Subject: Robotic lawn mower for our 18 V range

Hello,

We make 18 V battery packs and chargers for cordless garden tools, and assemble our own tools. Our dealers now ask for a robotic lawn mower that needs no buried wire. We plan 50,000 a year. It sits in the middle of the market, so cost counts, but it has to last for years outdoors.

It should look after 3,000 m² and mow all of it at least twice a week, also under trees and beside house walls, and steer round things left on the grass. It cuts 200 mm wide and 30 to 70 mm high, with the height set from the phone. It climbs 40% and runs four hours on a charge. Owners will rinse it with a hose, so we need IPX6.

It must use our pack: 18 V, 10 Ah, 1.2 kg, 70 x 112 x 78 mm, with a plug of 8 x 22 mm standing 13 mm high on the 70 x 112 face, 25 and 34 mm off its middle. A dealer must be able to change the pack without opening the electronics.

Our dock is finished. It has two sprung contacts, each 20 x 12 mm, 56 mm apart and 104 mm above the lawn, which reach 20 mm into the mower and charge at 3 A. Its roof leaves 460 mm of width and 300 mm of height. The carton allows 700 mm of length.

One person carries the mower by a handle, so please stay under 15 kg. It must notice when it drives into something at full speed, and survive it. The blades must stand still within two seconds of a stop button, a lift or a tilt. EN 50636-2-107 applies.

Please send us a concept with your reasons.

# The design

## What the lawn asks for

At 0.6 m/s a 200 mm cut covers 0.2 × 0.6 × 3,600 = 430 m²/h, or about 390 with a tenth of overlap. The lawn then takes 7.7 h: two runs, with 10 Ah / 3 A = 3.3 h of charging between. Twice a week, with every recharge, that makes 2 × (7.7 + 2 × 3.3) = 29 h of 168. More speed would raise the energy of a bump with its square.

The pack holds 18 × 10 = 180 Wh, so four hours leave a mean draw of 45 W.

I allow 13 kg. The load cases are:

- **40% slope**, rolling coefficient 0.1: 13 × 9.81 × (0.371 + 0.093) = 59 N.
- **One caster over a hole:** up to half the weight, 65 N, on the other.
- **Carrying:** 130 N on the handle.
- **A bump at full speed:** the chassis, without its 2 kg body, brings ½ × 11 × 0.61² = 2.0 J.

## Five choices that fix the layout

| Question | Chosen | Rejected |
|---|---|---|
| Finding the way | Satellite receiver and four cameras | Satellite alone: loses the sky under trees and sees no toys |
| Wheels | Two driven at the rear, two casters | Four driven: two more gearmotors of 0.8 kg each, and skid turns scuff turf |
| Cutter | Disc with five swinging blades | Rigid 200 x 40 x 2 steel bar: stores 21 J at 3,000 rpm; one 2.5 g blade carries 0.8 J and folds back |
| Cutting height | Raise the cutter, about 11 N | Raise the chassis: lifts most of 130 N, and must return to one height to meet the dock's contacts |
| Feeling contact | Body floating round a sealed box | Bumper bar on a sealed shell: feels only the nose |

The cutter lies between casters and drive wheels. The pack stands behind the axle, where it loads the driven wheels. The antenna lies under the plastic roof, which ends 270 above the lawn.

## Torque where it is needed

| Axis | Needs | Has |
|---|---|---|
| Each drive wheel | 59 × 0.113 / 2 = 3.3 N m | 3.5 N m continuous, 7 peak, at 52 rpm |
| Disc | about 20 W of the mean budget (estimate) | 0.25 N m × 314 rad/s = 79 W |
| Lift screw, rated 50 N | 50 × 3.5 × tan(5.2° + 8.5°) = 43 N mm | 80 N mm through 2:1 = 160 |

The gearmotor drives the wheel shaft through a tang, so it carries torque and no wheel load. The 12 mm shaft runs in two 6001 bearings 23 apart. The wheel's middle lies 19.5 outside the outer one, so 65 N there gives 65 × 42.5 / 23 = 120 N on that bearing, which is little beside its static rating of about 2,400 N. The tang is 5 thick: at 7 N m, 7,000 / (0.23 × 8 × 5²) = 150 MPa, which a steel of 400 MPa yield carries, as it bears 230 in shear. The fork round it has thinner prongs, which the inner bearing's ring holds together; their stress still has to be worked out.

The wheel is moulded round a metal hub. The nut clamps that hub against the shaft's shoulder, because plastic under a nut would creep and loosen.

Each caster hangs on a bent 8 mm rod. With 65 N on a lever of 40 about the arm's upper bend, it sees 65 × 40 / 50 = 52 MPa.

## Moving only the cutter

Motor, shield and disc hang on a cup that slides 20 up and 20 down from a 50 cut. Two bushes on one rod guide it. A slot on the second rod only stops it from turning, so small errors in rod spacing cannot jam it. The Tr8 x 2 screw holds its height without current, as its lead angle of 5.2° lies below the friction angle. A rubber bellows closes the opening in the floor.

The shield's rim reaches 4 below the blades. At the front it is a comb, so that grass enters upright; its slots are at most 9 wide, too narrow for an adult's finger. A child's finger still fits, and narrower slots wouldn't keep it off, as it also passes under the rim. So the mower must carry a warning to keep children away while it mows, and its guards have to be tested with the standard's probes.

## A body that feels and a box that stays dry

One box holds drives, pack and most boards. A silicone cord, squeezed by a quarter, seals its lid under 16 screws. At an estimated 0.9 N/mm over 1,550 mm each screw holds 87 N.

The body stands on four sprung posts. It moves 10 fore and aft and 8 sideways at the nose, and two magnets report it. The springs take ½ × 4 × 10² = 0.2 J. Two rubber buffers take about 2 J over the last 4 mm.

The charging pads belong to the chassis, because dock contacts pushing on the body would read as a bump. They lie 15 behind the nose's face, within the contacts' reach. Windows of 45 x 26 let a 20 x 12 contact miss by 12 sideways and 7 in height.

The vision computer gives off 8 W inside the closed box. It lies on a cast spreader whose fins pass through a gasketed window into the outside air.

The stop button moves two magnets over two Hall sensors. Either channel clears a latch that disables all drivers, and the brushless ones then short their motors.

## Materials and processes at 50,000 a year

| Pieces | Material | Process and what it asks |
|---|---|---|
| Top shell | ABS, painted | moulding; bosses hang from the roof |
| Skirt, visor, handle, trim rings, hub caps, stop cap | ASA, for sun without paint | moulding; draft, few slides |
| Tub, lid, hatch | ABS | moulding; ribs and cored bosses |
| Wheels, treads | PP-GF30, TPE | moulded over a sintered stainless hub, then overmoulded |
| Cup, lift frame, disc | PA6-GF30 | moulding; walls near 3 |
| Axle housings, heat spreader, disc hub | aluminium A380 | die casting; only seats and threads are cut |
| Wheel shafts | stainless 303 | turned, then milled |
| Blades | stainless 420 | stamped, hardened, ground |
| Caster stems | stainless 304 | bent from rod |
| Charging pads | brass C260, nickelled | stamped and bent |
| Buffers, boots, bellows | EPDM | rubber moulding |
| Flat gaskets | closed-cell foam | die cut |

Motors, bearings, lead screw, cameras, vision computer, satellite unit and connectors are bought; the pack is yours.

## Assembly, leads and service

Guide rods, floor sockets and charging pads go onto the tub first, then the cutter with its lift, drives, casters and boards. The equipped lid closes the box. Handle, pack and wheels follow, then the body from above, and last shield, disc and blades from below.

The cutter's lead has a loop for its travel, and the camera leads bow to follow the float. Cameras unplug at three sealed connectors under the floor, with the body still on. Leads to the lid have 100 of slack. The pack leaves through its own hatch with eight screws. A blade needs one slotted screw. The hub caps prise off to reach the wheel nuts.

## Check against the brief

| Target | Verdict |
|---|---|
| 50,000 a year, mid-market cost | processes suit the volume; not costed, so pieces, tools and assembly have to be priced before release |
| Years outdoors | to be tested |
| 3,000 m² twice a week | met by the sum above; turns and obstacles to be tested |
| Trees, walls, objects | missed beside walls, where a strip of 105 stays uncut; the rest to be tested |
| 200 wide, 30 to 70 high | met: blade tips on a circle of 200, height 50 ± 20 |
| Height set from the phone | a motor sets it; the link by Wi-Fi or Bluetooth is to be tested |
| 40% slope | torque not shown: 3.3 of 3.5 N m leaves 5%, on an assumed rolling coefficient and evenly loaded wheels; measure the drag on grass, and take a stronger gearmotor if it is higher; grip to be tested |
| Four hours | to be tested: the pack allows a mean draw of 45 W |
| IPX6 | to be tested |
| Your pack, changed alone | its own hatch frees it, and the bay of 75 x 118 x 82 takes its nominal size; the guide ribs leave only 0.14 a side at its top, so they must be matched to your pack's tolerance: what is it? |
| Dock contacts | met: windows 56 apart and 104 high, pads 15 deep for a reach of 20 |
| 700 x 460 x 300 | met: 630 x 412 x 270 over handle and camera hoods, 10 longer with the body pushed forward |
| Under 15 kg | 13 kg allowed; the pieces' masses have to be added up to show it |
| Carried by the handle | 130 N at the grip pulls each of four screws with about 200 N, 2 MPa on its plastic thread, which holds, as ABS shears at about 20; grip and lid to be tested |
| Notices and survives a bump | not shown: at the front 2.2 J of capacity against 2.0, without the spin and push of the drive motors; these must be added and the buffers enlarged to suit, then tested |
| Blades still in two seconds | missed for a tilt and for a lift by the handle, as neither is sensed yet; stop button and lifted nose to be tested |
| EN 50636-2-107 | missed without a tilt sensor and a switch in the handle; the rest to be tested |

Weak spots:

- With about 60% of the weight on the rear wheels (estimate), the slope asks for a friction coefficient near 0.8. The uphill shift of weight helps, but wet grass may not give it. If the treads slip in the test, they need coarser lugs, which mark the turf more.
- The handle and the hub caps stand outside the floating body, so a touch there is not felt. The tail has no buffers either, so the mower must reverse slowly.
- The casters sense a lifted nose. A tilt or a lift by the handle isn't sensed yet. For the tilt, the main board must get an accelerometer that clears the stop button's latch but ignores the 22° of a 40% slope. At 22° the grip, 520 behind the casters, is already 520 × 0.371 = 193 up, so the handle must get a sealed switch that the lifting hand presses, and that clears the latch too; both are to be tested.
- The body's nose slides on its guide with about 5 N (estimate), which dulls the lightest touches.
- The blades end 105 inside the mower's flank, so a strip stays uncut along walls. A disc nearer one flank would narrow it, but also bring the blades nearer to feet: may owners trim this strip by hand?

The model that follows has no tilt sensor, no switch in the handle and no warning yet, and it keeps the present treads. Please hold its release until the first three are in, since running blades could cut someone.

design.py (build123d, millimetres) builds the pieces and their assembly, and ends with product, the parts list, where each made piece names the folder of its shop programs. Its other words: bodies: what moves as one, the first standing still; joins: how the copies of a body hold; joints: a tree, each at 0 in the pose drawn; holds_by: the pair that keeps a setting, or hand, or load; lifted: off the floor for this move; stops: copies that meet at the end of a range; couples: gears, screws, belts and cables; rolls: how it runs on the floor; springs: their two ends; cables: drawn only; order: each copy with the way it comes from, and how far; show: about six seconds of the product at work; along: threaded on before the wire is fixed; yearly: how many are made in a year; spec: the ratings, loads, sizes and flows of such a product; turn: leaves its place by turning; drives: what moves each axis; tools: tool points with their payload; unit: two parts of one bought reducer or screw. Part 1 of 4:

FILE: design.py
"""Wire-free robotic lawn mower, 630 x 410 x 270, 13 kg, cutting 200 wide and 30 to 70 high.

The origin lies on the lawn under the rear axle; x runs to the tail, and the left flank is at -y.
A sealed chassis holds drives, cutter lift, pack and boards. The body floats round it on four sprung posts.
"""

import math
from bisect import bisect
from functools import cache

from build123d import *


# ---------------------------------------------------------------- sizes
HULL = 3.5  # chassis
WALL = 3  # large mouldings
THIN = 2.5  # small mouldings
DRAFT = 1
SHUT_OFF = 3  # the lean of edges at which a mould's halves shut on each other
COVE, EDGE, RIB_ROOT = 1.5, 3, 0.8  # radii: inside corners between walls, the hidden edges outside them, and the roots of ribs
RIB = 1.8
SCREW_PILOT, SCREW_CLEAR, SCREW_BOSS = 3.4, 4.6, 8.4  # thread-forming screws 4.2
SMALL_PILOT, SMALL_CLEAR, SMALL_BOSS = 2.3, 3.2, 6  # thread-forming screws 2.9
BUSH_SEAT = 11.92  # in plastic, for a sintered bush of 12
PCB = 1.6

# Top shell. Outlines are corners (x, y, radius), given for the right half from tail to nose.
SEAM_Z, SEAM_GAP, SHELL_DRAFT = 151, 0.5, 2.5
NOSE_X = -464
PLAN = [(141, 80, 250), (92, 197, 6), (30, 202, 300), (-132, 202, 60), (-165, 196.5, 100), (-310, 196.5, 500), (-430, 187, 66), (NOSE_X, 100, 250)]
ROOF_Y = (0, 80, 130, 165, 195, 215)
ROOF = [  # x, then the roof's height at each ROOF_Y
    (-480, 177.5, 175.5, 171.5, 165, 156.5, 150),
    (-430, 193, 192.5, 191, 187.5, 177.5, 165),
    (-380, 219.5, 217.5, 211.5, 201.5, 180, 160),
    (-320, 246.5, 244.5, 235.5, 219, 189.5, 160),
    (-250, 257, 254.5, 246, 229, 199.5, 170.5),
    (-180, 263, 259.5, 252, 236.5, 207, 178.5),
    (-130, 266.5, 263, 256, 243.5, 217, 192),
    (-100, 268, 265, 259, 248.5, 224, 201),
    (-70, 269, 266, 260.5, 253.5, 239, 225),
    (-40, 268.5, 265.5, 261, 257, 250, 243),
    (0, 266, 263, 259, 255.5, 252, 249.5),
    (45, 261, 258, 254.5, 250.5, 243.5, 237),
    (90, 252, 250, 243, 229.5, 208, 190),
    (150, 231.5, 227.5, 209, 176, 141, 116),
]
CHAMFER = [(200, 400, 0), (-200, 306, 0), (-430, 184, 66), (-463, 100, 250)]  # the facet round the nose
CHAMFER_Z, CHAMFER_SLOPE = 177, 32
ARCH_X, TAIL_Z, ARCH_BAND = -130, 200, (9, 0.8)  # the flat band round each arch: its width, and how far it stands out
ARCH = [(ARCH_X, 125), (-126, 152), (-114, 181), (-92, 209), (-65, 228), (-36, 240), (-7, 244), (23, 241.5), (50, 231.5), (70, 218), (87, TAIL_Z)]  # x, z
STEP_X, STEP_Z = (-266, -238), 127  # the seam steps down behind the flank camera
DIP_Y, DIP_Z = (68, 92), 137.5  # and dips at the nose
WELL_Z, WELL_TILT = 247, 3.6
WELL_FLOOR = [(-75, 51, 10), (-113, 67, 16), (-246, 50, 10)]
WELL_THROAT = [(-71, 54, 10), (-112, 71, 16), (-249, 52, 11)]
WELL_MOUTH = [(-43, 62, 14), (-113, 85, 20), (-257, 59, 15)]
POCKET = [(-318, 94, 9), (-355, 165.5, 7), (-408, 165.5, 20), (-427, 90, 60)]  # seat of the camera pod
POCKET_Z = 191.5

# Skirt
SKIRT_WALL, SKIRT_PROUD, SKIRT_DRAFT, LEDGE = 3, 2.8, 1.5, 8
SKIRT_Z = (62, 52)  # lower edge at the nose and along the flanks
LIP_HIGH, LIP_END, BEAD, PLATE_PROUD, PLATE_Y, PLATE_BLEND = 12, -371, 0.7, 2.6, 124, 14
BEVEL_X, BEVEL_Z = (-281, -243), 109  # lower edge of the wide bevel behind the camera
PAD_Y, PAD_Z, PAD_WINDOW = 28, 104, (45, 26, 8)
SKIRT_SCREWS = [(-434, 137, 156), (-385, 176, 158), (-281, 183, 178), (-148, 186, 186)]  # x, y, seat

# Camera pod, visor and flank cameras
POD_FOOT = [(-323, 91, 6), (-358, 160, 4), (-405, 160, 18), (-425, 90, 60)]
POD_HEAD = [(-322, 92, 6), (-357, 161, 4), (-416, 161.5, 18), (-443, 90, 60)]
VISOR = [(-319, 93, 8), (-356, 164.5, 6), (-416, 164.5, 18), (-447, 92, 50)]
VISOR_Z, VISOR_FLAT, VISOR_SLOPE, VISOR_BEVEL, CHEEK_X, CHEEK_Z = 249, 90, 21, 1.4, -386, 198
WINDOW, WINDOW_Z = (118, 29, 3), 230
GLASS, TAPE, TAPE_WIDE = 1.1, 0.5, 4  # the pane, and the frame of foam tape behind it
STEREO, LENS_Z, LENS_D, LENS_LONG = 80, 231, 14, 15
LIGHT_Z, SENSOR_Y, SENSOR_Z = 236, 18, 224
DIMPLE_D, DIMPLES = 12, [(-70, 218), (70, 218)]  # y, z
CAMERA_HOLES, CAMERA_DEEP = 20, 7.6  # M12 lens holder
BAR_X, BAR_Z, BAR_T, BAR_TOP, BAR_LONG, BAR_FOOT = -418, 203, 2, 244, 112, 22
BAR_SCREWS = [(-404, -22), (-404, 22)]
LIGHT_SCREW_Y, LIGHT_SCREW_Z, LIGHT_SPACER = 13, 235, 6
VISOR_SCREWS = [(-338, 34, 226), (-392, 128, 214)]
POD_SCREWS = [(-352, 112), (-402, 78)]
POD_CABLE, POD_VENT = (-368, 147), (-368, -147)
POD_GATE = (-372, 0)  # its vestige stands in a hole of the seat
HOOD_X, HOOD_Y, HOOD_Z, HOOD_FLOOR = -333, 184, 166, 191  # the lens lies at HOOD_X, HOOD_Z
HOOD_BACK = [(41, -32, 9), (27, 24, 8)]  # across and up from the lens
HOOD_FRONT = [(39.5, -31, 8), (23, 15, 7)]
HOOD_MOUTH = (199.5, 206)  # how far its lower and upper edges stand out
HOOD_LUG = (22, 177, 173)  # x from the lens, y, seat

# Control panel and stop button
PANEL = [(-99, 38, 6), (-122, 53, 10), (-223, 39, 5)]
PANEL_Z, PANEL_ROOF, PANEL_DRAFT = 255.5, 3.5, 14
DISPLAY_X, DISPLAY, OVERLAY, OVERLAY_T = -201, (19, 50.3, 8), [(-146, 47, 2), (-220.4, 36.7, 3)], 1.5
KEY_X, KEY_PITCH, KEY = -168, 27, (18, 22, 3)
STOP_X, STOP_TOP, STOP_TRAVEL, STOP_GAP = -123.5, 262.5, 3.5, 0.9
STOP = [(-106, 35, 3), (-119, 46.5, 3), (-131, 46.5, 3), (-141, 40, 3)]
STOP_DISH, STOP_DISH_DEEP = [(-112, 26, 3), (-139, 35.5, 3)], 1.2
STOP_FLOOR, STOP_SEAT, STOP_PLATE, STOP_POST, STOP_MAGNET_Y, STOP_SPRING_Y = 245, 252, 2, (8.5, 30), 6, 17
STOP_SPRING, STOP_MAGNET, STOP_DRAIN, PANEL_BOARD_Z = (5.8, 0.5, 10), (6, 3), (60, 5), 239
STOP_PIN, STOP_PIN_HOLE = 2.5, 2.9  # ISO 273 medium; the glue fills the play
PANEL_SCREWS = [(-201, 33), (-124, 44.5)]

# Wheels
WHEEL_R, TYRE_R, RIM_R, WHEEL_Y, WHEEL_WIDE, WHEEL_TURN = 113, 103.5, 99, 150, 46, 2
LUGS, LUG_START, LUG_ROOT, LUG_TIP, LUG_WIDE = 11, 91, 12.5, 6, 12
LUG_ROWS = (WHEEL_WIDE - 0.6 - LUG_WIDE / 2, WHEEL_WIDE / 2, 1 + LUG_WIDE / 2)
RING_R, RING_Z, RING_SCREW_R, RING_SEAT = (68.3, 94), (44, 51.5), 81, (39, 41)
RING_FLAT = 0.4  # keeps the gate's vestige clear of the tread
CAP_R, CAP_TOP, CAP_GROOVE, SPOKE, SPOKE_HIGH, SPOKE_BEVEL = 67.3, 55, 45.6, 37, 2.6, 30
HUB_Z, HUB_HEX, HUB_NECK, HOOK_Z, HOOK_WIDE, BARB = (18, 36), 20, (15, 2), 32, 12, 0.8
CASTER_X, CASTER_Y, CASTER_R, CASTER_WIDE, CASTER_RIM, CASTER_RING, TRAIL = -387, 100, 50, 48, 45.5, 22, 15
STEM_D, STEM_ARM, STEM_ARM_Z, STEM_BEND, STEM_TOP, STEM_TIP, CASTER_DROP = 8, 37, 108, 10, 163, 24, 8
CASTER_SEAT, CASTER_SCREW_R, COLLAR_END = 6, 30, STEM_ARM - STEM_BEND + 1
CASTER_REBATE = (1.2, 2)  # deep and long; the two halves shut the tyre's bead in it
CASTER_GATE_R, CASTER_GATE_TURN = 16.5, 22.5  # on a fin that faces the other half's hollow
SLEEVE_Z, SLEEVE_SCREW_R, DOME_Z, THRUST_WASHER, JAM_NUT = (121, 143), 20.5, 168, (16, 10, 1), 4

# Chassis
TUB_FRONT, TUB_REAR, TUB_Y, TUB_R, TUB_DRAFT = -418, 126, 128, 30, 0.7
GUARD_X, GUARD_Y = -296, 120
RIM_Z, FLOOR_Z, SUMP_X, SUMP_Z = 168, 126, -92, 58
GROOVE, GROOVE_LIP, TONGUE = 4, 2.5, 1
LID_Z, HUMP_Z, HUMP = 182, 236, (-302, 106, 78)
LID_GATE = (-56, 0)  # on a pip behind the panel
LUG_OUT = 12
LID_SCREWS = [(x, s * (TUB_Y + LUG_OUT)) for x in (-380, -300, -220, -140, -60, 60) for s in (-1, 1)] + [(x, y) for x in (TUB_FRONT - LUG_OUT, TUB_REAR + LUG_OUT) for y in (-65, 65)]
BAY_X, BAY, BAY_ROOF, PACK, PACK_Z = 73, (75, 118), 143, (70, 112, 78), 61
HATCH_Z, HATCH_FOAM, HATCH_SPACER = 56, 3, 7
HATCH_SCREWS = [(BAY_X + x, y) for x in (-45, 45) for y in (-58, 0, 58)] + [(BAY_X, y) for y in (-70, 70)]
PACK_PLUG, PLUG, PLUG_TOP, PLUG_EAR, PLUG_EAR_Z = (98, -34), (8, 22), 152, 11, 153
MAIN_X, MAIN, MAIN_Z, MAIN_HOLES = 19, (130, 150), 156, (118, 100)
VISION_X, VISION, VISION_Z, VISION_HOLES, CHIP, THERMAL_PAD = -328, (56, 85), 139, (48, 77), (24, 24, 2.4), 1.25
SPREADER, SPREADER_WINDOW, SPREADER_HOLES, FINS, FIN_PITCH, FIN_Z, MODULE_THREAD = (68, 116), (56, 88), (44, 104), 8, 11, 102, 6
SENSOR_BOARD, SENSOR_BOARD_Z, SENSOR_SCREW_Y, BUMP_Y = (22, 216), 172, 66, 45
RTK_X, RTK_D, RTK_HIGH, RTK_Z, RTK_SCREW_R = -5, 90, 24.4, 209, 51
PAD_X, PAD, PAD_T, PAD_FOOT, PAD_FOOT_Z = -456, (48, 32), 0.8, 20, 87
PAD_SCREW_X, NOSE_SCREWS, NOSE_LEAD = PAD_X + 12.5, [(-402, -26), (-402, 26)], (-372, 0)
HANDLE_Z, HANDLE = (150, 196), [(158, 95, 120), (128, 143, 8), (107, 143, 3)]
HANDLE_SCREWS, RAIN_SPOTS = [(116, y) for y in (-84, -30, 30, 84)], [(144, 78), (144, 90)]
POD_LEAD, FLANK_LEAD, RAIN_LEAD = (-326, 100), (-306, 100), (84, 104)
FLOOR_SOCKETS = [POD_LEAD, *((FLANK_LEAD[0], s * FLANK_LEAD[1]) for s in (-1, 1))]
M8_HOLE, M8_PANEL, M8_TAIL, M8_PLUG, M8_ELBOW = 10.2, 3, 15, 29, (14, 22)  # M8 circular connector, IEC 61076-2-104
POD_CORES = [(-1.6, 1.2, 2.4), (1.6, 1.2, 2.4), (-1.2, -1.8, 1.4), (1.2, -1.8, 1.4)]  # the leads in each plug and grommet: x, y, diameter
FLANK_CORES, RAIN_CORES, NOSE_CORES = [(0, 0, 2.6)], [(0, -1.2, 1.4), (0, 1.2, 1.4)], [(-1.8, 0, 2.4), (1.8, 0, 2.4)]
LOOM_X, LOOM_Y, LOOM_Z, CHARGE_Y, CHARGE_Z = (-250, -120), 94, 162, 82, 152
GROMMET_HOLE, VENT, PANEL_LEAD = 12, (68, 42), (-183, 0)

# Floating body
POSTS = [(x, y) for x in (-250, 40) for y in (-104, 104)]
POST_SPRING, POST_Z, BALL_Z, BALL_D, SOCKET_D, SOCKET_Z = (32, 3), (185, 221), 232, 10, 15, (226, 239)
FLOAT, SIDE_FLOAT, FLOAT_PLAY, GUIDE_X, FORK_X, GUIDE_D, GUIDE_Z = 10, 8, 0.4, 76, -440, 10, 224
NOSE_RIB = 3  # behind the front pin's centre, so that it stays on the fork when the body is pushed forward
TURRETS, TURRET_Z, LIMIT_WASHER = [(-182, -154), (-182, 154)], 204, (24, 4.3, 1.25)
LIMIT_Z, BRACKET_X, BRACKET_T = TURRET_Z - FLOAT_PLAY, -432, 4.2
BUFFER_Y, BUFFER, BUFFER_TONGUE = 42, (22, 28, 12), (8, 20)
BUMP_MAGNETS = [(CASTER_X - 7, s * (BUMP_Y + 7)) for s in (-1, 1)]
FLOAT_TURN = round(math.degrees(SIDE_FLOAT / (GUIDE_X - FORK_X)), 2)

# Wheel drives; z runs outward from the tub's wall
AXLE_Y, AXLE_FLANGE, AXLE_FLANGE_Z, AXLE_SPIGOT, AXLE_FACE, AXLE_END = 127.5, 72, (12, 16), 58.6, -4, 38
AXLE_SCREW_R, AXLE_SEAL_R, AXLE_COLLAR, GEAR_SCREW_R, GEAR_PILOT = 41.5, 32, 68, 25, 2
AXLE_BEARINGS = (-1, 22)  # 6001, 12 x 28 x 8
SHAFT_D = 12.01  # a k seat for the 6001s, whose inner rings turn under the load and are pressed on
SHAFT_COLLAR, SHAFT_NECK, SHAFT_FLATS, SHAFT_TANG, SHAFT_SLOT, SHAFT_END = 15, 10, 8.2, 5, 7, 72
SHAFT_RELIEF = 6.2
SHAFT_SEAT = WHEEL_Y + HUB_Z[0] - AXLE_Y
SHAFT_THREAD = WHEEL_Y + HUB_Z[1] - AXLE_Y - 0.5

# Cutter and lift, drawn at a cutting height of 50
CUTTER_X, CUT_Z, CUT_D, LIFT = -210, 50, 200, 20
BLADES, BLADE, BLADE_R, BLADE_PIN, BLADE_BEVEL = 5, (35, 18, 0.6), 74, 6, 1.5
BLADE_REACH = round(math.sqrt((CUT_D / 2) ** 2 - (BLADE[1] / 2) ** 2) - BLADE_R, 1)
DISC_R, DISC_Z, DISC_HUB_Z, DISC_SCREW_R = 84, 51.2, 61, 15
CUTTER_SHAFT, CUTTER_END, CUTTER_FLAT, CUTTER_SHOULDER, CUTTER_PILOT, HUB_PLAY = 10, 8, 7, 72, 2.5, 0.02
SHIELD_R, SHIELD_Z, SHIELD_RIM, SHIELD_SCREW_R = 108, 68, CUT_Z - 4, 34
COMB_SLOTS, COMB_PITCH, COMB_WIDE, COMB_TOP = 15, 7, 9, 61
CUP_R, CUP_Z, MOTOR_Z, MOTOR_SCREW_R, TRAY_Z, LUG_TOP = 44, 73, 86, 20, 161, 185
ROD, ROD_D, ROD_Z, ROD_TIP, ROD_SLOT = (42, 42), 8, (130, 215), (0.5, 1.5), (8.2, 9.8)
SPINDLE_X, LEAD, SPINDLE_PLAY, HOME = 62, 2, 0.5, (60, 29)  # Tr8 x 2
NUT_FLANGE, NUT_HOLE_R, NUT_SCREW_Y, NUT_SEAT = 3.5, 8, 14.4, 3.7
BELLOWS_R, BELLOWS_LIP, BELLOWS_WALL, CUFF_TOP, CLAMP_R, CLAMP_Z = (47, 57), 3, 2.4, 78, 68, 120
FRAME_Z, FRAME_FOOT, FRAME_SCREWS, FRAME_DOWELS = 207, 141, [(x, y) for x in (44, 96) for y in (-67, 67)], [(70, -67), (70, 67)]
MODULE, GEAR_TEETH, PINION_TEETH, GEAR_Z, GEAR_WIDE, GEAR_HUB = 1, 40, 20, 213.5, 6, 4.2
LIFT_MOTOR_X = SPINDLE_X + MODULE * (GEAR_TEETH + PINION_TEETH) / 2
LIFT_MOTOR_SCREW_Y, HOME_SCREWS = 8.5, [(HOME[0] + 13, HOME[1] + 3), (HOME[0] + 23, HOME[1] + 3)]

UP = (Align.CENTER, Align.CENTER, Align.MIN)
DOWN = (Align.CENTER, Align.CENTER, Align.MAX)
CUT = Mode.SUBTRACT


# ---------------------------------------------------------------- drafted features
def tan(degrees):
    return math.tan(math.radians(degrees))


def both(half):
    """An outline that is the same to both sides of the x axis."""
    return [*half, *((x, -y, *rest) for x, y, *rest in reversed(half))]


def across(half):
    """An outline that is the same to both sides of the y axis."""
    return [*half, *((-x, y, *rest) for x, y, *rest in reversed(half))]


def oblong(long, wide, radius=0, x=0, y=0):
    return [(x + a * long / 2, y + b * wide / 2, radius) for a, b in ((1, -1), (1, 1), (-1, 1), (-1, -1))]


def circle_of(radius, count, start=0, x=0, y=0):
    return [(x + radius * math.cos(a := math.radians(start + 360 * k / count)), y + radius * math.sin(a)) for k in range(count)]


def outline(corners, z=0, inset=0, at=Plane.XY):
    """A closed wire through corners (x, y, radius), moved inward by inset."""
    spots = [Vector(c[0], c[1], z) for c in corners]
    hand = math.copysign(1, sum(a.X * b.Y - b.X * a.Y for a, b in zip(spots, spots[1:] + spots[:1])))
    bends = []
    for k, corner in enumerate(corners):
        u, v = (spots[k] - spots[k - 1]).normalized(), (spots[(k + 1) % len(spots)] - spots[k]).normalized()
        turn, left = math.atan2(u.cross(v).Z, u.dot(v)), Vector(-u.Y, u.X)
        tip = spots[k] + (left + Vector(-v.Y, v.X)) * (hand * inset / (1 + u.dot(v)))
        radius = max(corner[2] - inset * hand * math.copysign(1, turn), 0.3) if corner[2:] and corner[2] else 0
        run = radius * math.tan(abs(turn) / 2)
        centre = tip - u * run + left * math.copysign(radius, turn)
        bends.append((tip - u * run, centre + (tip - centre).normalized() * radius, tip + v * run) if radius else (tip,))
    edges = []
    for bend, after in zip(bends, bends[1:] + bends[:1]):
        edges += [Edge.make_three_point_arc(*bend)] if bend[1:] else []
        edges.append(Edge.make_line(bend[-1], after[0]))
    return at * Wire(edges)


def stack(corners, levels, at=Plane.XY):
    """A ruled solid through one outline at levels (z, inset)."""
    return Solid.make_loft([outline(corners, z, inset, at) for z, inset in levels], ruled=True)


def prism(corners, z0, z1, draft=DRAFT, inset=0, at=Plane.XY):
    """The outline holds at z0 and narrows toward z1 by the draft."""
    if not draft:
        return Solid.extrude(Face(outline(corners, z0, inset, at)), at.z_dir * (z1 - z0))
    return stack(corners, [(z0, inset), (z1, inset + abs(z1 - z0) * tan(draft))], at)


def cone(d, z0, z1, spot=(0, 0), draft=DRAFT, at=Plane.XY):
    """A boss or a core pin: d across at z0, and narrowing toward z1."""
    high, foot = abs(z1 - z0), Plane(at.from_local_coords((*spot[:2], z0)), at.x_dir, at.z_dir * math.copysign(1, z1 - z0))
    return Solid.make_cone(d / 2, d / 2 - high * tan(draft), high, foot) if draft else Solid.make_cylinder(d / 2, high, foot)


def bore(d, z0, z1, spot=(0, 0), at=Plane.XY):
    return cone(d, z0, z1, spot, 0, at)


def pin(d, mouth, end, spot=(0, 0)):
    """A cored hole that is d across at its mouth."""
    return cone(d, mouth, end, spot, 0.6)


def boss(d, tip, root, spot):
    """A boss that is d across at its free end."""
    return cone(d, tip, root, spot, -0.6)


def rib(a, b, root, tip, thick=RIB):
    """A rib from a to b that is `thick` at its free edge."""
    middle, run = (Vector(*a[:2]) + Vector(*b[:2])) / 2, Vector(*b[:2]) - Vector(*a[:2])
    return prism(oblong(run.length, thick), tip, root, -0.6, at=Plane(middle, run, (0, 0, 1)))


def turned(profile, spot=(0, 0)):
    """A profile (r, z, corner radius) revolved about an upright axis."""
    return Pos(*spot) * Solid.revolve(Face(outline(profile, at=Plane.XZ)), 360, Axis.Z)


def footed(d, tip, floor, spot, draft=0.6, radius=COVE):
    """A boss that is d across at its free end, and runs into its floor with a radius."""
    way, root = math.copysign(1, tip - floor), d / 2 + abs(tip - floor) * tan(draft)
    toe, sole = root + radius + 0.1, floor - way * 0.05
    return turned([(0, sole - way / 2), (toe, sole - way / 2), (toe, sole), (root, sole, radius), (d / 2, tip), (0, tip)], spot[:2])


def edges_at(shape, z):
    """The level edges at that height."""
    return shape.edges().filter_by(lambda edge: all(abs((edge @ t).Z - z) < 0.001 for t in (0, 0.5, 1)))


def rounded(solid, z, radius):
    """A solid with its edges at that height rounded."""
    return solid.fillet(radius, edges_at(solid, z))


def joined(body, addition, radius):
    """Two solids as one, with a radius all along their seam."""
    whole = body.fuse(addition)
    return whole.fillet(radius, new_edges(body, addition, combined=whole))


def lead_in(d, mouth, way, spot=(0, 0), size=0.6):
    """The chamfer of a bore that runs from its mouth up (1) or down (-1)."""
    return cone(d + 2 * size, mouth, mouth + way * 1.5 * size, spot, 45)


def sides(spots):
    return [(x, s * y, *rest) for x, y, *rest in spots for s in (-1, 1)]


def spline(knots, values):
    """The natural cubic spline through values at knots, as a function."""
    h = [b - a for a, b in zip(knots, knots[1:])]
    gain, load, bend = [0], [0], [0] * len(knots)
    for k in range(1, len(h)):
        pivot = 2 * (h[k - 1] + h[k]) - h[k - 1] * gain[-1]
        load.append((6 * ((values[k + 1] - values[k]) / h[k] - (values[k] - values[k - 1]) / h[k - 1]) - h[k - 1] * load[-1]) / pivot)
        gain.append(h[k] / pivot)
    for k in range(len(h) - 1, 0, -1):
        bend[k] = load[k] - gain[k] * bend[k + 1]

    def value(v):
        k = min(max(bisect(knots, v) - 1, 0), len(h) - 1)
        t = (v - knots[k]) / h[k]
        return values[k] * (1 - t) + values[k + 1] * t + h[k] ** 2 / 6 * (bend[k] * ((1 - t) ** 3 - (1 - t)) + bend[k + 1] * (t**3 - t))

    return value


def ramp(v, a, b, soft=4):
    """0 before a and 1 after b, with corners rounded over `soft` to each side."""
    knee = lambda t: max(t, 0) if abs(t) >= soft else (t + soft) ** 2 / (4 * soft)
    return (knee(v - a) - knee(v - b)) / (b - a)


# ---------------------------------------------------------------- top shell
@cache
def roof_section(x):
    heights = [spline([row[0] for row in ROOF], [row[k + 1] for row in ROOF])(x) for k in range(len(ROOF_Y))]
    return spline([-y for y in ROOF_Y[:0:-1]] + list(ROOF_Y), heights[:0:-1] + heights)


def roof_z(x, y):
    return roof_section(x)(y)


def under_roof(inset):
    """All that lies under the roof's surface, or under one that is `inset` below it."""

    def spot(x, y):
        normal = Vector(roof_z(x - 0.5, y) - roof_z(x + 0.5, y), roof_z(x, y - 0.5) - roof_z(x, y + 0.5), 1).normalized()
        return Vector(x, y, roof_z(x, y)) - normal * inset

    skin = Face.make_surface_from_array_of_points([[spot(x, y) for y in range(-210, 211, 10)] for x in range(-480, 151, 10)], tol=0.03, min_deg=3, max_deg=3)
    return Solid.extrude(skin, (0, 0, -260))


def arch(grow):
    """A wheel arch in x and z, grown about the axle."""
    spots = [(x + grow * x / WHEEL_R, z + grow * (z - WHEEL_R) / WHEEL_R) for x, z in [(ARCH_X, 90), *ARCH, (101, 178)]]
    with BuildSketch() as opening:
        with BuildLine():
            Spline(*spots)
            Polyline(spots[-1], (101, 90), spots[0])
        make_face()
    return opening.sketch


@cache
def shell_body(inset):
    """The shell's solid shape with the pod's seat; with an inset, the room inside it."""
    lean = lambda z: (z, inset + (z - SEAM_Z) * tan(SHELL_DRAFT))
    facet = lambda z: (z - inset / math.cos(math.radians(CHAMFER_SLOPE)), (z - CHAMFER_Z) / tan(CHAMFER_SLOPE))
    low, high = facet(CHAMFER_Z - 8), facet(CHAMFER_Z + 32)
    walls, facets = stack(both(PLAN), [lean(110 - inset), lean(280)]), stack(both(CHAMFER), [(90, low[1]), low, high, (290, high[1])])
    with BuildPart() as body:
        add(walls)
        if not inset:
            band = Solid.extrude(Plane.XZ.offset(-300) * arch(ARCH_BAND[0] * WHEEL_R / -ARCH_X).face(), (0, -600, 0))
            add(band & stack(both([(*PLAN[1][:2], 0), *PLAN[2:]]), [(z, draft - ARCH_BAND[1]) for z, draft in (lean(110), lean(280))]))
        add(under_roof(inset), mode=Mode.INTERSECT)
        add(rounded(prism(both(POCKET), POCKET_Z - inset, 280, -1.5, -inset), POCKET_Z - inset, COVE + inset), mode=CUT)
        if inset == WALL:
            roof = body.faces().filter_by(lambda face: face.normal_at().Z > 0.5).sort_by(SortBy.AREA)[-1]
            fillet(roof.edges(), COVE)
            nose = (walls & facets).solid()
            facets = nose.fillet(COVE, [edge for edge in new_edges(walls, facets, combined=nose) if edge.center().Z < high[0]])
        add(facets, mode=Mode.INTERSECT)
    return body.part


def well(grow):
    """The control well with its chamfered mouth; grown, the collar behind it."""
    slope = Plane((-150, 0, roof_z(-150, 65) - grow), (1, 0, tan(WELL_TILT)), (-tan(WELL_TILT), 0, 1))
    on_slope = lambda half: [(x + 150, y, r) for x, y, r in both(half)]
    floor = outline(both(WELL_FLOOR), WELL_Z - (0 if grow else 0.5), -grow)
    throat = lambda up, out: outline(on_slope(WELL_THROAT), up - 5, -grow - out, slope)
    mouth = [outline(on_slope(WELL_MOUTH), 1.5, -grow, slope), outline(on_slope(WELL_MOUTH), 12, -grow - 3, slope)]
    if grow < WALL:
        return Solid.make_loft([floor, throat(0, 0), *mouth], ruled=True)
    cove = [throat(-0.8, -0.2), throat(-0.1, 0.1), throat(0.4, 0.8)]  # behind the chamfer
    return Solid.make_loft([floor, cove[0]], ruled=True).fuse(Solid.make_loft(cove), Solid.make_loft([cove[-1], *mouth], ruled=True))


def hood_planes():
    """The flank cameras' places: x along the flank, y up, z outward from the mower's middle."""
    return [Plane((HOOD_X, 0, HOOD_Z), (-s, 0, 0), (0, s, 0)) for s in (-1, 1)]


@cache
def below_rim(lift=0):
    """What the shell's lower edge leaves free: the seam, the wheel arches, the tail and the cameras' notches."""
    up = SEAM_GAP + lift
    with BuildPart() as free:
        with BuildSketch(Plane.XZ):
            add(arch(lift))
            add(Face(outline([(-560, 20), (240, 20), (240, TAIL_Z + lift), (60, TAIL_Z + lift), (60, 140), (ARCH_X + 20, ARCH[0][1] + up), (STEP_X[1], STEP_Z + up, 11), (STEP_X[0], SEAM_Z + up, 11), (-560, SEAM_Z + up)])))
        extrude(amount=300, both=True)
        add(prism(across([(DIP_Y[0], DIP_Z + up, 16), (DIP_Y[1], SEAM_Z + up - 0.001), (DIP_Y[1], 170)]), -570, -440, 0, at=Plane.YZ), mode=CUT)
        for place in hood_planes():
            add(prism(across(HOOD_BACK), HOOD_Y - 2, 300, 0, -0.4 - lift, place))
    return free.part


def hood_lugs():
    return [(HOOD_X + a * HOOD_LUG[0], s * HOOD_LUG[1], HOOD_LUG[2]) for s in (-1, 1) for a in (-1, 1)]


def make_top_shell():
    under_seat = POCKET_Z - WALL
    screws = sides(SKIRT_SCREWS) + hood_lugs()
    with BuildPart() as inner:  # what hangs from the roof
        add([boss(SCREW_BOSS, z, 275, (x, y)) for x, y, z in screws])
        add([rib((x, y + math.copysign(3, y)), (x, y + math.copysign(26, y)), 240, z + 3, 1.4) for x, y, z in sides(SKIRT_SCREWS[1:])])
        add([boss(SOCKET_D + 3.6, SOCKET_Z[0], 275, spot) for spot in POSTS])
        add([boss(GUIDE_D, GUIDE_Z, 275, (GUIDE_X, 0)), boss(GUIDE_D, RIM_Z, 275, (FORK_X, 0))] + [boss(SCREW_BOSS, LIMIT_Z, 275, spot) for spot in TURRETS])
        for x, cross, z in ((GUIDE_X, GUIDE_X, HUMP_Z + 3.5), (FORK_X, FORK_X + NOSE_RIB, RIM_Z + BRACKET_T + FLOAT_PLAY)):  # the ribs of the front pin also carry the nose on the fork
            add([rib((x - 20, 0), (x + 9, 0), 275, z, 1.4), rib((cross, -19), (cross, 19), 275, z, 1.4)])
        add([rib((x - 12, y), (x + 12, y), 275, TURRET_Z + WALL + 3, 1.4) for x, y in TURRETS])
        add([rib((x, -150), (x, 150), 275, roof_z(x, 150) - 6, 1.4) for x in (-20, 12)])
        add(shell_body(WALL / 2), mode=Mode.INTERSECT)
    room, collar = shell_body(WALL).solid(), well(WALL)
    hollow = (room - collar).solid()
    with BuildPart() as shell:
        add(shell_body(0))
        add(hollow.fillet(COVE, new_edges(room, collar, combined=hollow)), mode=CUT)
        add(below_rim(), mode=CUT)
        add(inner.part)
        fillet([edge for edge in shell.edges() for spot in POSTS if all(math.dist(spot, (p.X, p.Y)) < SOCKET_D and p.Z > SOCKET_Z[1] for p in (edge @ 0, edge @ 0.5, edge @ 1))], RIB_ROOT)
        add(well(0), mode=CUT)
        add([boss(12, under_seat - 3, POCKET_Z - 1, spot) for spot in BUMP_MAGNETS])
        holes = [pin(SCREW_PILOT, z, min(roof_z(x, y + math.copysign(2, y)) - 2.8, roof_z(x, y) - 7 * (z < CHAMFER_Z - 20)), (x, y)) for x, y, z in screws]
        holes += [turned([(0, SOCKET_Z[0]), (SOCKET_D / 2 + 0.3, SOCKET_Z[0]), (SOCKET_D / 2 - 0.2, SOCKET_Z[0] + 0.8), (SOCKET_D / 2 - 0.32, SOCKET_Z[1]), (6.4, SOCKET_Z[1]), (6.2, roof_z(*spot) - 3.6, RIB_ROOT), (0, roof_z(*spot) - 3.6)], spot) for spot in POSTS]
        holes += [cone(5.6, z, roof_z(x, 0) - 4, (x, 0)) for x, z in ((GUIDE_X, GUIDE_Z), (FORK_X, RIM_Z))] + [pin(SCREW_PILOT, LIMIT_Z, roof_z(*spot) - 4, spot) for spot in TURRETS]
        holes += [bore(8.1, under_seat - 3, under_seat, spot) for spot in BUMP_MAGNETS]
        holes += [bore(SCREW_CLEAR, under_seat, POCKET_Z, spot) for spot in sides(POD_SCREWS)] + [bore(24, under_seat, POCKET_Z, spot) for spot in (POD_CABLE, POD_VENT)] + [bore(8, under_seat, POCKET_Z, POD_GATE)]
        add(holes, mode=CUT)
    return shell.part


# ---------------------------------------------------------------- skirt
@cache
def skirt_path():
    """Places along the shell's foot, each with its outward direction, from the left wheel arch round the nose to the right one."""
    plan = outline(both(PLAN))
    nose, half = plan.param_at_point((NOSE_X, 0, 0)), []
    while not half or half[-1][0].X < ARCH_X + 2:
        t = nose - 3.5 * len(half) / plan.length
        way = plan.tangent_at(t)
        half.append((plan.position_at(t), Vector(way.Y, -way.X)))
    return [(Vector(p.X, -p.Y), Vector(n.X, -n.Y)) for p, n in half[:0:-1]] + half


def seam_z(x, y):
    return SEAM_Z - (SEAM_Z - DIP_Z) * (1 - ramp(y, *DIP_Y)) - (SEAM_Z - STEP_Z) * ramp(x, *STEP_X) - (STEP_Z - ARCH[0][1]) * ramp(x, STEP_X[1], ARCH_X + 20)


def skirt_foot(x):
    return SKIRT_Z[0] + (SKIRT_Z[1] - SKIRT_Z[0]) * ramp(x, -440, -320, 20)


def skirt_face(x, y):
    """The skirt's outside from its foot to the seam, as (outward from the plan, z)."""
    seam, foot, bumper, flare = seam_z(x, y), skirt_foot(x), 1 - ramp(x, LIP_END - 2, LIP_END + 2, 2), ramp(x, -172, -134, 8)
    bevel = SEAM_Z - 3.5 - (SEAM_Z - DIP_Z) * (1 - ramp(y, *DIP_Y)) - (SEAM_Z - 3.5 - BEVEL_Z) * ramp(x, *BEVEL_X) - 4 * ramp(x, BEVEL_X[1], ARCH_X)
    lip = foot + 5 + (LIP_HIGH - 5) * bumper
    plate = lip + 1.6 + (DIP_Z - 7.5 - lip - 1.6) * (1 - ramp(y, DIP_Y[0], PLATE_Y))
    blend = plate + 2.5 + PLATE_BLEND * ramp(y, DIP_Y[0], 88) * (1 - ramp(y, PLATE_Y - 12, PLATE_Y + 14))
    at_seam = (SEAM_Z - seam) * tan(SHELL_DRAFT) + 0.2 + ARCH_BAND[1] * ramp(x, ARCH_X - ARCH_BAND[0] - 2, ARCH_X - ARCH_BAND[0] + 2, 2)
    at_bevel = (1 - flare) * (SKIRT_PROUD + (SEAM_Z - bevel) * tan(SKIRT_DRAFT)) + flare * (at_seam + 0.4)
    wall = lambda z, proud=0: (at_bevel + (bevel - z) * tan(SKIRT_DRAFT - 0.7 * flare) + proud, z)
    proud = PLATE_PROUD * bumper
    return [wall(foot, proud + BEAD), wall(lip, proud + BEAD), wall(lip + 0.8, proud), wall(plate, proud), wall(blend), wall(bevel), (at_seam, seam)]


def skirt_section(x, y):
    face = skirt_face(x, y)
    (edge, seam), behind = face[-1], [(n - SKIRT_WALL, z - 1) for n, z in face[5:2:-1]]
    return [*face, (edge - LEDGE, seam), (edge - LEDGE + 0.1, seam - THIN), (edge - SKIRT_WALL + 0.1, seam - THIN), *behind, (face[0][0] - BEAD - SKIRT_WALL, face[0][1])]


def along_skirt(section):
    """A solid swept along the skirt's path, through a section that changes from place to place."""
    rings = [[p + n * out + Vector(0, 0, z) for out, z in section(p.X, abs(p.Y))] for p, n in skirt_path()]
    rails = [Edge.make_spline(list(spots), parameters=list(range(len(rings)))) for spots in zip(*rings)]
    faces = [Face.make_surface_from_curves(a, b) for a, b in zip(rails, rails[1:] + rails[:1])]
    return Solid(Shell(faces + [Face(Wire.make_polygon(ring)) for ring in (rings[0], rings[-1])])).fix()


def skirt_tower(x, y):
    """The foot of a screw tower: its place on the ledge, facing the wall."""
    p, n = min(skirt_path(), key=lambda s: (s[0] - Vector(x, y)).length)
    return Plane((x, y, seam_z(p.X, abs(p.Y))), n, (0, 0, 1)), (p - Vector(x, y)).length


def pad_windows():
    """Two chamfered windows in one shallow recess."""
    long, high, corner = PAD_WINDOW
    recess = stack(oblong(2 * PAD_Y + long + 2.4, high + 2.4, corner + 1.2, 0, PAD_Z), [(-474, -4.4), (-469.1, 0)], Plane.YZ)
    return [recess, *(stack(oblong(*PAD_WINDOW, s * PAD_Y, PAD_Z), [(-470, -1.6), (-468.2, 0), (-464, 0.2)], Plane.YZ) for s in (-1, 1))]


def skirt_ends():
    """What the wheels take off the skirt."""
    top, foot = 135, SKIRT_Z[1] + 0.6
    heel = ARCH_X - (top - foot) * tan(SHUT_OFF)  # the ends lean a little
    return prism([(ARCH_X, top), (heel, foot, 10), (heel - 12.4, SKIRT_Z[1] - 1), (heel - 18, 20), (-80, 20), (-80, top)], -260, 260, 0, at=Plane.XZ)


def hood_notches():
    wide, low = HOOD_BACK[0][0] - 2, HOOD_BACK[0][1] - 0.4
    return [prism(across([(wide, low, 7), (wide - low * tan(SHUT_OFF), 0)]), 160, 220, 0, at=place) for place in hood_planes()]


def make_skirt():
    with BuildPart() as skirt:
        add(along_skirt(skirt_section))
        for x, y, z in sides(SKIRT_SCREWS):  # hollow screw towers on the ledge
            foot, reach = skirt_tower(x, y)
            add(prism(oblong(reach + 8, 24, 3, (reach - 10) / 2), -3.3, -0.6, 2, at=foot))
            add(cone(13, z, foot.origin.Z - 1, (x, y), -0.6))
            add([cone(9, z - WALL, 100, (x, y), -0.6), bore(SCREW_CLEAR, z - WALL, z, (x, y))], mode=CUT)
        add([skirt_ends(), *hood_notches(), *pad_windows()], mode=CUT)
    return skirt.part


# ---------------------------------------------------------------- camera pod and flank cameras
POD_LEAN = math.degrees(math.atan2(POD_FOOT[-1][0] - POD_HEAD[-1][0], VISOR_Z - POCKET_Z))
WINDOW_X = POD_FOOT[-1][0] - (WINDOW_Z - POCKET_Z) * tan(POD_LEAN)
WINDOW_PLANE = Plane((WINDOW_X, 0, WINDOW_Z), (0, 1, 0), (1, 0, tan(POD_LEAN)))  # z points into the pod


def under_visor(drop):
    """All below the visor's flat middle and falling wings, `drop` under its top."""
    wing = VISOR_Z - (200 - VISOR_FLAT) * tan(VISOR_SLOPE)
    return prism(across([(200, 150), (200, wing), (VISOR_FLAT, VISOR_Z, 30)]), -470, -300, 0, drop, Plane.YZ)


def pod_body(inset):
    foot, head = (outline(both([(x, y, max(r, inset + 2)) for x, y, r in half]), z, inset) for half, z in ((POD_FOOT, POCKET_Z), (POD_HEAD, VISOR_Z)))
    return Solid.make_loft([foot, head], ruled=True)


def pod_openings():
    """The window's rebate, the holes behind it for two lenses, the fill light and two light sensors, and a shallow round to each side."""
    rebate = prism(oblong(WINDOW[0] + 0.6, WINDOW[1] + 0.2, WINDOW[2], 0, WINDOW_Z), WINDOW_X + 10, WINDOW_X - 12, -0.6, at=Plane.YZ)
    holes = [cone(LENS_D + 1.6, -445, -427, (s * STEREO / 2, LENS_Z), 1, Plane.YZ) for s in (-1, 1)]
    holes += [prism(oblong(6.5, 6.5, 1, y, z), -445, -427, 1, at=Plane.YZ) for y, z in ((0, LIGHT_Z), (-SENSOR_Y, SENSOR_Z), (SENSOR_Y, SENSOR_Z))]
    dimples = [cone(DIMPLE_D, -440, -428, spot, 1, Plane.YZ) & prism(oblong(200, 100), -30, 0.4, 0, at=WINDOW_PLANE) for spot in DIMPLES]
    return [rebate & prism(oblong(200, 100), -30, GLASS + TAPE, 0, at=WINDOW_PLANE), *holes, *dimples]


def make_pod():
    """Sealed by the bonded window and visor and by the grommet; it breathes through a membrane."""
    floor = POCKET_Z + THIN
    with BuildPart() as pod:
        add(pod_body(0))
        add(rounded(pod_body(WALL + 0.2) & prism(oblong(1000, 400), floor, 260, 0), floor, COVE), mode=CUT)
        add(under_visor(THIN), mode=Mode.INTERSECT)
        add([footed(13, z, floor, (x, y), DRAFT) for x, y, z in sides(VISOR_SCREWS)])
        add([footed(SCREW_BOSS, POCKET_Z + 16, floor, spot, radius=RIB_ROOT) for spot in sides(POD_SCREWS)])
        add([footed(SMALL_BOSS, BAR_Z, floor, spot, radius=RIB_ROOT) for spot in BAR_SCREWS])
        holes = [cone(9, z - WALL, POCKET_Z, (x, y), -DRAFT) for x, y, z in sides(VISOR_SCREWS)] + [bore(SCREW_CLEAR, z - WALL, z, (x, y)) for x, y, z in sides(VISOR_SCREWS)]
        holes += [pin(SCREW_PILOT, POCKET_Z, POCKET_Z + 14, spot) for spot in sides(POD_SCREWS)] + [pin(SMALL_PILOT, BAR_Z, floor - 0.5, spot) for spot in BAR_SCREWS]
        add(holes + [bore(GROMMET_HOLE, POCKET_Z, floor, POD_CABLE), bore(8, POCKET_Z, floor, POD_VENT)], mode=CUT)
        add(pod_openings(), mode=CUT)
    return pod.part


def visor_body(inset):
    return prism(both(VISOR), CHEEK_Z - inset, 260, 0.6, inset - 0.5) & under_visor(inset * THIN / 2)


def before_cheeks():
    """Ahead of its cheeks the visor is only a roof."""
    return prism([(-470, 180), (CHEEK_X + 8, 180), (CHEEK_X - 16, 260), (-470, 260)], -200, 200, 0, at=Plane.XZ) & under_visor(THIN)


def roof_rim(shape):
    """The edges round the faces that look up."""
    roof = Shell([face for face in shape.faces() if face.normal_at().Z > 0.5])
    return [edge for edge in roof.edges() if sum(edge in face.edges() for face in roof.faces()) == 1]


def make_visor():
    with BuildPart() as visor:
        add(visor_body(0))
        chamfer(roof_rim(visor), VISOR_BEVEL)
        room = (prism(both(VISOR), CHEEK_Z - 1, 260, 0.6, 1.4) & under_visor(THIN)).solid()
        add(room.fillet(1, roof_rim(room)), mode=CUT)
        add(before_cheeks(), mode=CUT)
        add([boss(SCREW_BOSS, z, 255, (x, y)) & under_visor(1) for x, y, z in sides(VISOR_SCREWS)])
        fillet(visor.edges(Select.NEW), RIB_ROOT)
        add([pin(SCREW_PILOT, z, z + 17, (x, y)) for x, y, z in sides(VISOR_SCREWS)], mode=CUT)
    return visor.part


def make_window():
    with BuildPart() as glass:
        with BuildSketch():
            RectangleRounded(*WINDOW)
        extrude(amount=GLASS)
    return glass.part


def make_window_tape():
    """Double-sided acrylic foam in one closed frame: it seals the pane, and gives as the pod grows in the sun."""
    long, high, _ = WINDOW
    with BuildPart() as tape:
        with BuildSketch():
            RectangleRounded(*WINDOW)
            RectangleRounded(long - 2 * TAPE_WIDE, high - 2 * TAPE_WIDE, 1, mode=CUT)
        extrude(amount=TAPE)
    return tape.part


def hood_body(inset):
    return Solid.make_loft([outline(across(HOOD_BACK), HOOD_Y + 5, inset), outline(across(HOOD_FRONT), HOOD_MOUTH[1] + 2, inset)], ruled=True)


def hood_recess(grow):
    return stack(across(HOOD_FRONT), [(HOOD_FLOOR - 2 * grow, 3 - grow), (HOOD_MOUTH[1] + 2, 1 - grow)])


def hood_hollow():
    """Cores brow and cheeks out from behind; a web stays behind each lug."""
    lug_y = HOOD_LUG[2] - HOOD_Z - WALL / 2
    reach = prism([(-10, HOOD_FLOOR - 2.2), (-9.7, HOOD_FLOOR + 4), (16, HOOD_FLOOR + 9.5), (30, HOOD_FLOOR + 9.5), (30, HOOD_FLOOR - 2.2)], -50, 50, 0, at=Plane.YZ)
    rings = [outline(across(HOOD_BACK), HOOD_FLOOR - 2.2, 2.6), outline(across(HOOD_FRONT), HOOD_MOUTH[1] + 2, 2.4)]
    return (Solid.make_loft(rings, ruled=True) & reach) - hood_recess(1.6) - prism(oblong(100, WALL + 0.3, 0, 0, lug_y), HOOD_FLOOR - 3, HOOD_MOUTH[1], -0.55)

def make_hood():
    """x along the flank, y up from the lens, z outward from the mower's middle."""
    low, high = HOOD_FRONT[0][1], HOOD_FRONT[1][1]
    lug_y, camera_z = HOOD_LUG[2] - HOOD_Z, HOOD_FLOOR + 0.5 - LENS_LONG
    with BuildPart() as hood:
        add(hood_body(0))
        add(prism(across(HOOD_BACK), HOOD_Y + 5, HOOD_Y, 2))
        split(bisect_by=Plane((0, low, HOOD_MOUTH[0]), (1, 0, 0), (0, HOOD_MOUTH[0] - HOOD_MOUTH[1], high - low)), keep=Keep.BOTTOM)
        add(rounded(hood_recess(0), HOOD_FLOOR, 1), mode=CUT)
        add(stack(across(HOOD_BACK), [(HOOD_Y, 2.2), (HOOD_FLOOR - 2.2, 2.6)]), mode=CUT)
        add(hood_hollow(), mode=CUT)
        add([boss(5, camera_z, HOOD_FLOOR - 1, (s * CAMERA_HOLES / 2, 0)) for s in (-1, 1)])
        add([prism(oblong(11, WALL - 0.16, 0, s * HOOD_LUG[0], lug_y - WALL / 2), HOOD_LUG[1] - 5, HOOD_FLOOR - 1, -0.55) for s in (-1, 1)])
        add([pin(1.8, camera_z, camera_z + 9, (s * CAMERA_HOLES / 2, 0)) for s in (-1, 1)] + [bore(LENS_D + 0.4, HOOD_FLOOR - 3, HOOD_FLOOR + 1)], mode=CUT)
        add([bore(SCREW_CLEAR, -lug_y - 1, -lug_y + WALL + 1, (s * HOOD_LUG[0], HOOD_LUG[1]), Plane.XZ) for s in (-1, 1)], mode=CUT)
    return hood.part


def make_camera():
    """Board camera with an M12 lens; the holder's face lies on z = 0."""
    with BuildPart() as camera:
        Box(25, 16, CAMERA_DEEP - PCB, align=DOWN)
        with Locations((0, 0, -CAMERA_DEEP)):
            Box(25, 22, PCB, align=UP)
            with Locations((0, -6)):
                Box(10, 5, 3, align=DOWN)
        with BuildSketch(Plane.XZ):
            Polygon((0, 0), (6, 0), (6, 9), (LENS_D / 2, 9), (LENS_D / 2, LENS_LONG), (5.5, LENS_LONG), (3.6, LENS_LONG - 1.2), (0, LENS_LONG - 1.2), align=None)
        revolve(axis=Axis.Z)
        add([bore(2.4, -CAMERA_DEEP, 0, (s * CAMERA_HOLES / 2, 0)) for s in (-1, 1)], mode=CUT)
    return camera.part


def make_camera_lens():
    with BuildPart() as lens:
        with BuildSketch(Plane.XZ):
            with BuildLine():
                ThreePointArc((3.5, LENS_LONG - 1.2), (2, LENS_LONG - 0.5), (0, LENS_LONG - 0.2))
                Polyline((0, LENS_LONG - 0.2), (0, LENS_LONG - 1.2), (3.5, LENS_LONG - 1.2))
            make_face()
        revolve(axis=Axis.Z)
    return lens.part


def bar_threads():
    """The stereo bar's M2 holes, as (y, z): two for each camera, two for the light board."""
    return [(s * STEREO / 2 + a * CAMERA_HOLES / 2, LENS_Z) for s in (-1, 1) for a in (-1, 1)] + [(s * LIGHT_SCREW_Y, LIGHT_SCREW_Z) for s in (-1, 1)]


def make_stereo_bar():
    front = BAR_X - BAR_T
    with BuildPart() as bar:
        with BuildSketch(Plane.XZ):
            add(Face(outline([(front, BAR_TOP), (front, BAR_Z, 2 * BAR_T), (front + BAR_FOOT + BAR_T, BAR_Z), (front + BAR_FOOT + BAR_T, BAR_Z + BAR_T), (BAR_X, BAR_Z + BAR_T, BAR_T), (BAR_X, BAR_TOP)])))
        extrude(amount=BAR_LONG / 2, both=True)
        add([bore(LENS_D + 0.4, front, BAR_X, (s * STEREO / 2, LENS_Z), Plane.YZ) for s in (-1, 1)] + [bore(7, front, BAR_X, (0, SENSOR_Z), Plane.YZ)], mode=CUT)
        add([bore(2, front, BAR_X, spot, Plane.YZ) for spot in bar_threads()], mode=CUT)
        add([bore(SMALL_CLEAR, BAR_Z, BAR_Z + BAR_T, spot) for spot in BAR_SCREWS], mode=CUT)
    return bar.part


# ---------------------------------------------------------------- control panel and stop button
PANEL_FOOT, GASKET = HUMP_Z + 1.3, 2
PANEL_UNDER = PANEL_Z - PANEL_ROOF
KEYPAD_WEB = 0.7
STOP_POCKET, STOP_WELL = oblong(30, 74, 4, STOP_X), PANEL_Z - STOP_TRAVEL - 1
STOP_POSTS = [(STOP_X + a * STOP_POST[0], b * STOP_POST[1]) for a in (-1, 1) for b in (-1, 1)]
STOP_MAGNETS, STOP_SPRINGS = sides([(STOP_X, STOP_MAGNET_Y)]), sides([(STOP_X, STOP_SPRING_Y)])
STOP_MAGNET_Z, STOP_SPRING_TOP = STOP_SEAT - STOP_MAGNET[1], STOP_FLOOR + STOP_SPRING[2]


def panel_body(inset, top):
    flare = lambda z: (z, inset - (PANEL_Z - z) * tan(PANEL_DRAFT))
    return stack(both(PANEL), [flare(PANEL_FOOT - inset), flare(top)] if inset else [flare(PANEL_FOOT), flare(top - 1), (top, 1)])


def key_places():
    return [(KEY_X, k * KEY_PITCH) for k in (-1, 0, 1)]


def stop_pocket():
    return rounded(prism(STOP_POCKET, PANEL_Z, STOP_FLOOR), STOP_FLOOR, THIN / 2)


def stop_drain(grow=0):
    """Opens the stop button's pocket to the tail, flush with its floor, so that rain and silt run out over the lid."""
    return prism(oblong(*STOP_DRAIN, 1, 0, STOP_FLOOR + STOP_DRAIN[1] / 2), STOP_X + 13, STOP_X + 70, -2, -grow, Plane.YZ)


def make_panel_housing():
    shoulder, toe = STOP_SEAT - STOP_PLATE - STOP_TRAVEL, PANEL[-1][0] - (PANEL_Z - PANEL_FOOT) * tan(PANEL_DRAFT)
    under_button = [prism(STOP_POCKET, PANEL_UNDER, STOP_FLOOR - THIN, DRAFT, -2), prism(oblong(40, STOP_DRAIN[0] + 5, 0, STOP_X + 30), PANEL_UNDER, STOP_FLOOR - THIN), prism(both(STOP), PANEL_UNDER, STOP_WELL - 2.2, DRAFT, -STOP_GAP - 2)]
    with BuildPart() as panel:
        add(panel_body(0, PANEL_Z))
        add(rounded(panel_body(THIN, PANEL_UNDER), PANEL_UNDER, THIN / 2), mode=CUT)
        add([block & panel_body(THIN / 2, PANEL_UNDER + 0.5) for block in under_button])
        fillet(edges_at(panel, STOP_FLOOR - THIN).sort_by(Axis.X)[-1], THIN / 2)
        add(prism(oblong(2, 6, 0, toe + 0.7), PANEL_FOOT, PANEL_FOOT + 2.2))  # an upright land for the gate
        add([footed(SMALL_BOSS, PANEL_BOARD_Z + PCB, root, spot, radius=RIB_ROOT) for screw, root in zip(PANEL_SCREWS, (PANEL_UNDER, STOP_WELL - 2.2)) for spot in sides([screw])])
        add(prism(both(STOP), STOP_WELL, PANEL_Z + 1, -DRAFT, -STOP_GAP), mode=CUT)
        add([stop_pocket(), stop_drain()], mode=CUT)
        add([post for spot in STOP_POSTS for post in (cone(8.4, STOP_FLOOR, shoulder, spot), cone(SMALL_BOSS + 0.1, shoulder, STOP_SEAT, spot, 0.6))] + [cone(4.6, STOP_FLOOR, STOP_FLOOR + 2, spot) for spot in STOP_SPRINGS])
        holes = [prism(both(OVERLAY), PANEL_Z - OVERLAY_T, PANEL_Z + 1, -DRAFT, -0.2), prism(oblong(DISPLAY[0] + 2, DISPLAY[1] + 3, 1, DISPLAY_X), PANEL_UNDER - 0.01, PANEL_Z, -DRAFT)]
        holes += [prism(oblong(KEY[0] + 0.8, KEY[1] + 0.8, KEY[2], *spot), PANEL_UNDER - 0.01, PANEL_Z + 1, -DRAFT) for spot in key_places()]
        holes += [pin(SMALL_PILOT, PANEL_BOARD_Z, STOP_WELL - 1.7, spot) for spot in sides(PANEL_SCREWS)] + [pin(SMALL_PILOT, STOP_SEAT, STOP_FLOOR + 0.5, spot) for spot in STOP_POSTS]
        add(holes, mode=CUT)
    return panel.part


def make_display_lens():
    """One glossy plate over the display and round the keys."""
    with BuildPart() as lens:
        with BuildSketch():
            add(Face(outline(both(OVERLAY))))
            with Locations(key_places()):
                RectangleRounded(KEY[0] + 1, KEY[1] + 1, KEY[2] + 0.2, mode=CUT)
        extrude(amount=OVERLAY_T)
    return lens.part


def make_keypad():
    """A mat that seals the key holes from below. Its rim is bonded to the housing with silicone adhesive, and stands on the board;
    a pip under each key meets a switch."""
    mat, board, web = oblong(KEY[0] + 8, 2 * KEY_PITCH + KEY[1] + 8, 3, KEY_X), PANEL_BOARD_Z + PCB, PANEL_UNDER - KEYPAD_WEB
    with BuildPart() as keypad:
        add(prism(mat, PANEL_UNDER, board))
        add(prism(mat, board, web, DRAFT, 2), mode=CUT)
        add([stack(oblong(*KEY, *spot), [(PANEL_UNDER, 0), (PANEL_Z + 0.7, 0.1), (PANEL_Z + 1.3, 0.8)]) for spot in key_places()])
        add([cone(5, web, board + 5.2, spot, 3) for spot in key_places()])
    return keypad.part


def stop_dish():
    """A trapezoid ramp for the thumb, which runs out at the front edge."""
    (rear, *_), (front, *_) = STOP_DISH
    wedge = prism([(front + 1, STOP_TOP), (rear, STOP_TOP - STOP_DISH_DEEP), (rear, STOP_TOP)], -50, 50, 0, at=Plane.XZ)
    return stack(both(STOP_DISH), [(STOP_TOP, 0), (STOP_TOP - STOP_DISH_DEEP, 2.2)]) & wedge


def make_stop_cap():
    with BuildPart() as cap:
        add(stack(both(STOP), [(PANEL_Z, 0), (STOP_TOP - 1.2, 0.2), (STOP_TOP, 1.4)]))
        add(stop_dish(), mode=CUT)
        add(prism(both(STOP), PANEL_Z, STOP_TOP - THIN, DRAFT, 2), mode=CUT)
        add([boss(3.8, STOP_SEAT, STOP_TOP - 2, spot) for spot in stop_pins()])
        add([bore(STOP_PIN, STOP_SEAT - STOP_PLATE, STOP_SEAT, spot) for spot in stop_pins()])
    return cap.part


def stop_pins():
    return [(STOP_X + a * 8, b * 19) for a in (-1, 1) for b in (-1, 1)]


def make_stop_slider():
    """Carries the cap and two magnets, south pole down, each over a Hall sensor under the sealed floor. It hangs loose on four posts
    and cannot jam: pressed at an edge, it rocks about the far washers; the magnets stand near its middle, so that both channels trip.
    """
    under = STOP_SEAT - STOP_PLATE
    with BuildPart() as slider:
        add(prism(STOP_POCKET, STOP_SEAT, under, DRAFT, 1.5))
        add([cone(9, STOP_SEAT, tip, spot) for spot in STOP_MAGNETS for tip in (STOP_MAGNET_Z, STOP_SEAT + 1.4)] + [cone(9.4, STOP_SEAT, STOP_SPRING_TOP + 1.5, spot) for spot in STOP_SPRINGS])
        add([bore(STOP_MAGNET[0] + 0.1, STOP_MAGNET_Z, STOP_SEAT, spot) for spot in STOP_MAGNETS] + [cone(STOP_SPRING[0] + 0.8, under, STOP_SPRING_TOP, spot, 2) for spot in STOP_SPRINGS], mode=CUT)
        add([bore(SMALL_BOSS + 0.9, under, STOP_SEAT, spot) for spot in STOP_POSTS] + [bore(STOP_PIN_HOLE, under, STOP_SEAT, spot) for spot in stop_pins()], mode=CUT)
    return slider.part


def panel_gasket_rings():
    flare = -(PANEL_Z - PANEL_FOOT) * tan(PANEL_DRAFT)
    return flare - 1, flare + 4


def make_panel_gasket():
    """Closed-cell EPDM foam, squeezed by 35%."""
    outer, inner = panel_gasket_rings()
    with BuildPart() as gasket:
        with BuildSketch():
            add(Face(outline(both(PANEL), inset=outer)))
            add(Face(outline(both(PANEL), inset=inner)), mode=CUT)
        extrude(amount=GASKET)
    return gasket.part


# ---------------------------------------------------------------- wheels; z runs outward from the inner face
def double_d(d, flats, z0, z1):
    return bore(d, z0, z1) & prism(oblong(flats, 2 * d), z0, z1, 0)


def hook_sector(grow=0):
    """The width of one of the hub cap's hooks."""
    return prism(oblong(60, HOOK_WIDE, 0, CAP_R + 10), RING_Z[0] + 1, HOOK_Z - 4, SHUT_OFF, -grow)


def hook_slot():
    top = RING_Z[0] + 1
    lean = (top - HOOK_Z) * tan(SHUT_OFF)
    return turned([(CAP_R - 3.2, HOOK_Z), (CAP_R + 0.2, HOOK_Z), (CAP_R + 0.2 + lean, top), (CAP_R - 3.2 - lean, top)]) & hook_sector(0.4)


def ring_pockets(grow=0):
    """Where the trim ring's bosses enter the wheel."""
    return [cone(SMALL_BOSS + 0.4 + 2 * grow, RING_SEAT[1] - grow, RING_Z[0], spot, -DRAFT) for spot in circle_of(RING_SCREW_R, 4, 45)]


def hub_outline():
    return [(x, y, 1.5) for x, y in circle_of(HUB_HEX / math.sqrt(3), 6)]


def hub_outside():
    """A hexagon that takes the torque into the wheel, between two necks that hold it there."""
    (low, top), (neck, step) = HUB_Z, HUB_NECK
    return prism(hub_outline(), low + step, top - step, 0).fuse(bore(neck, low, top))


def hub_bore(z0, z1):
    return double_d(SHAFT_NECK + 0.05, SHAFT_FLATS + 0.05, z0, z1)


def make_wheel_hub():
    """The wheel is moulded round it, so that the nut clamps metal to metal."""
    with BuildPart() as hub:
        add(hub_outside())
        add(hub_bore(*HUB_Z), mode=CUT)
    return hub.part
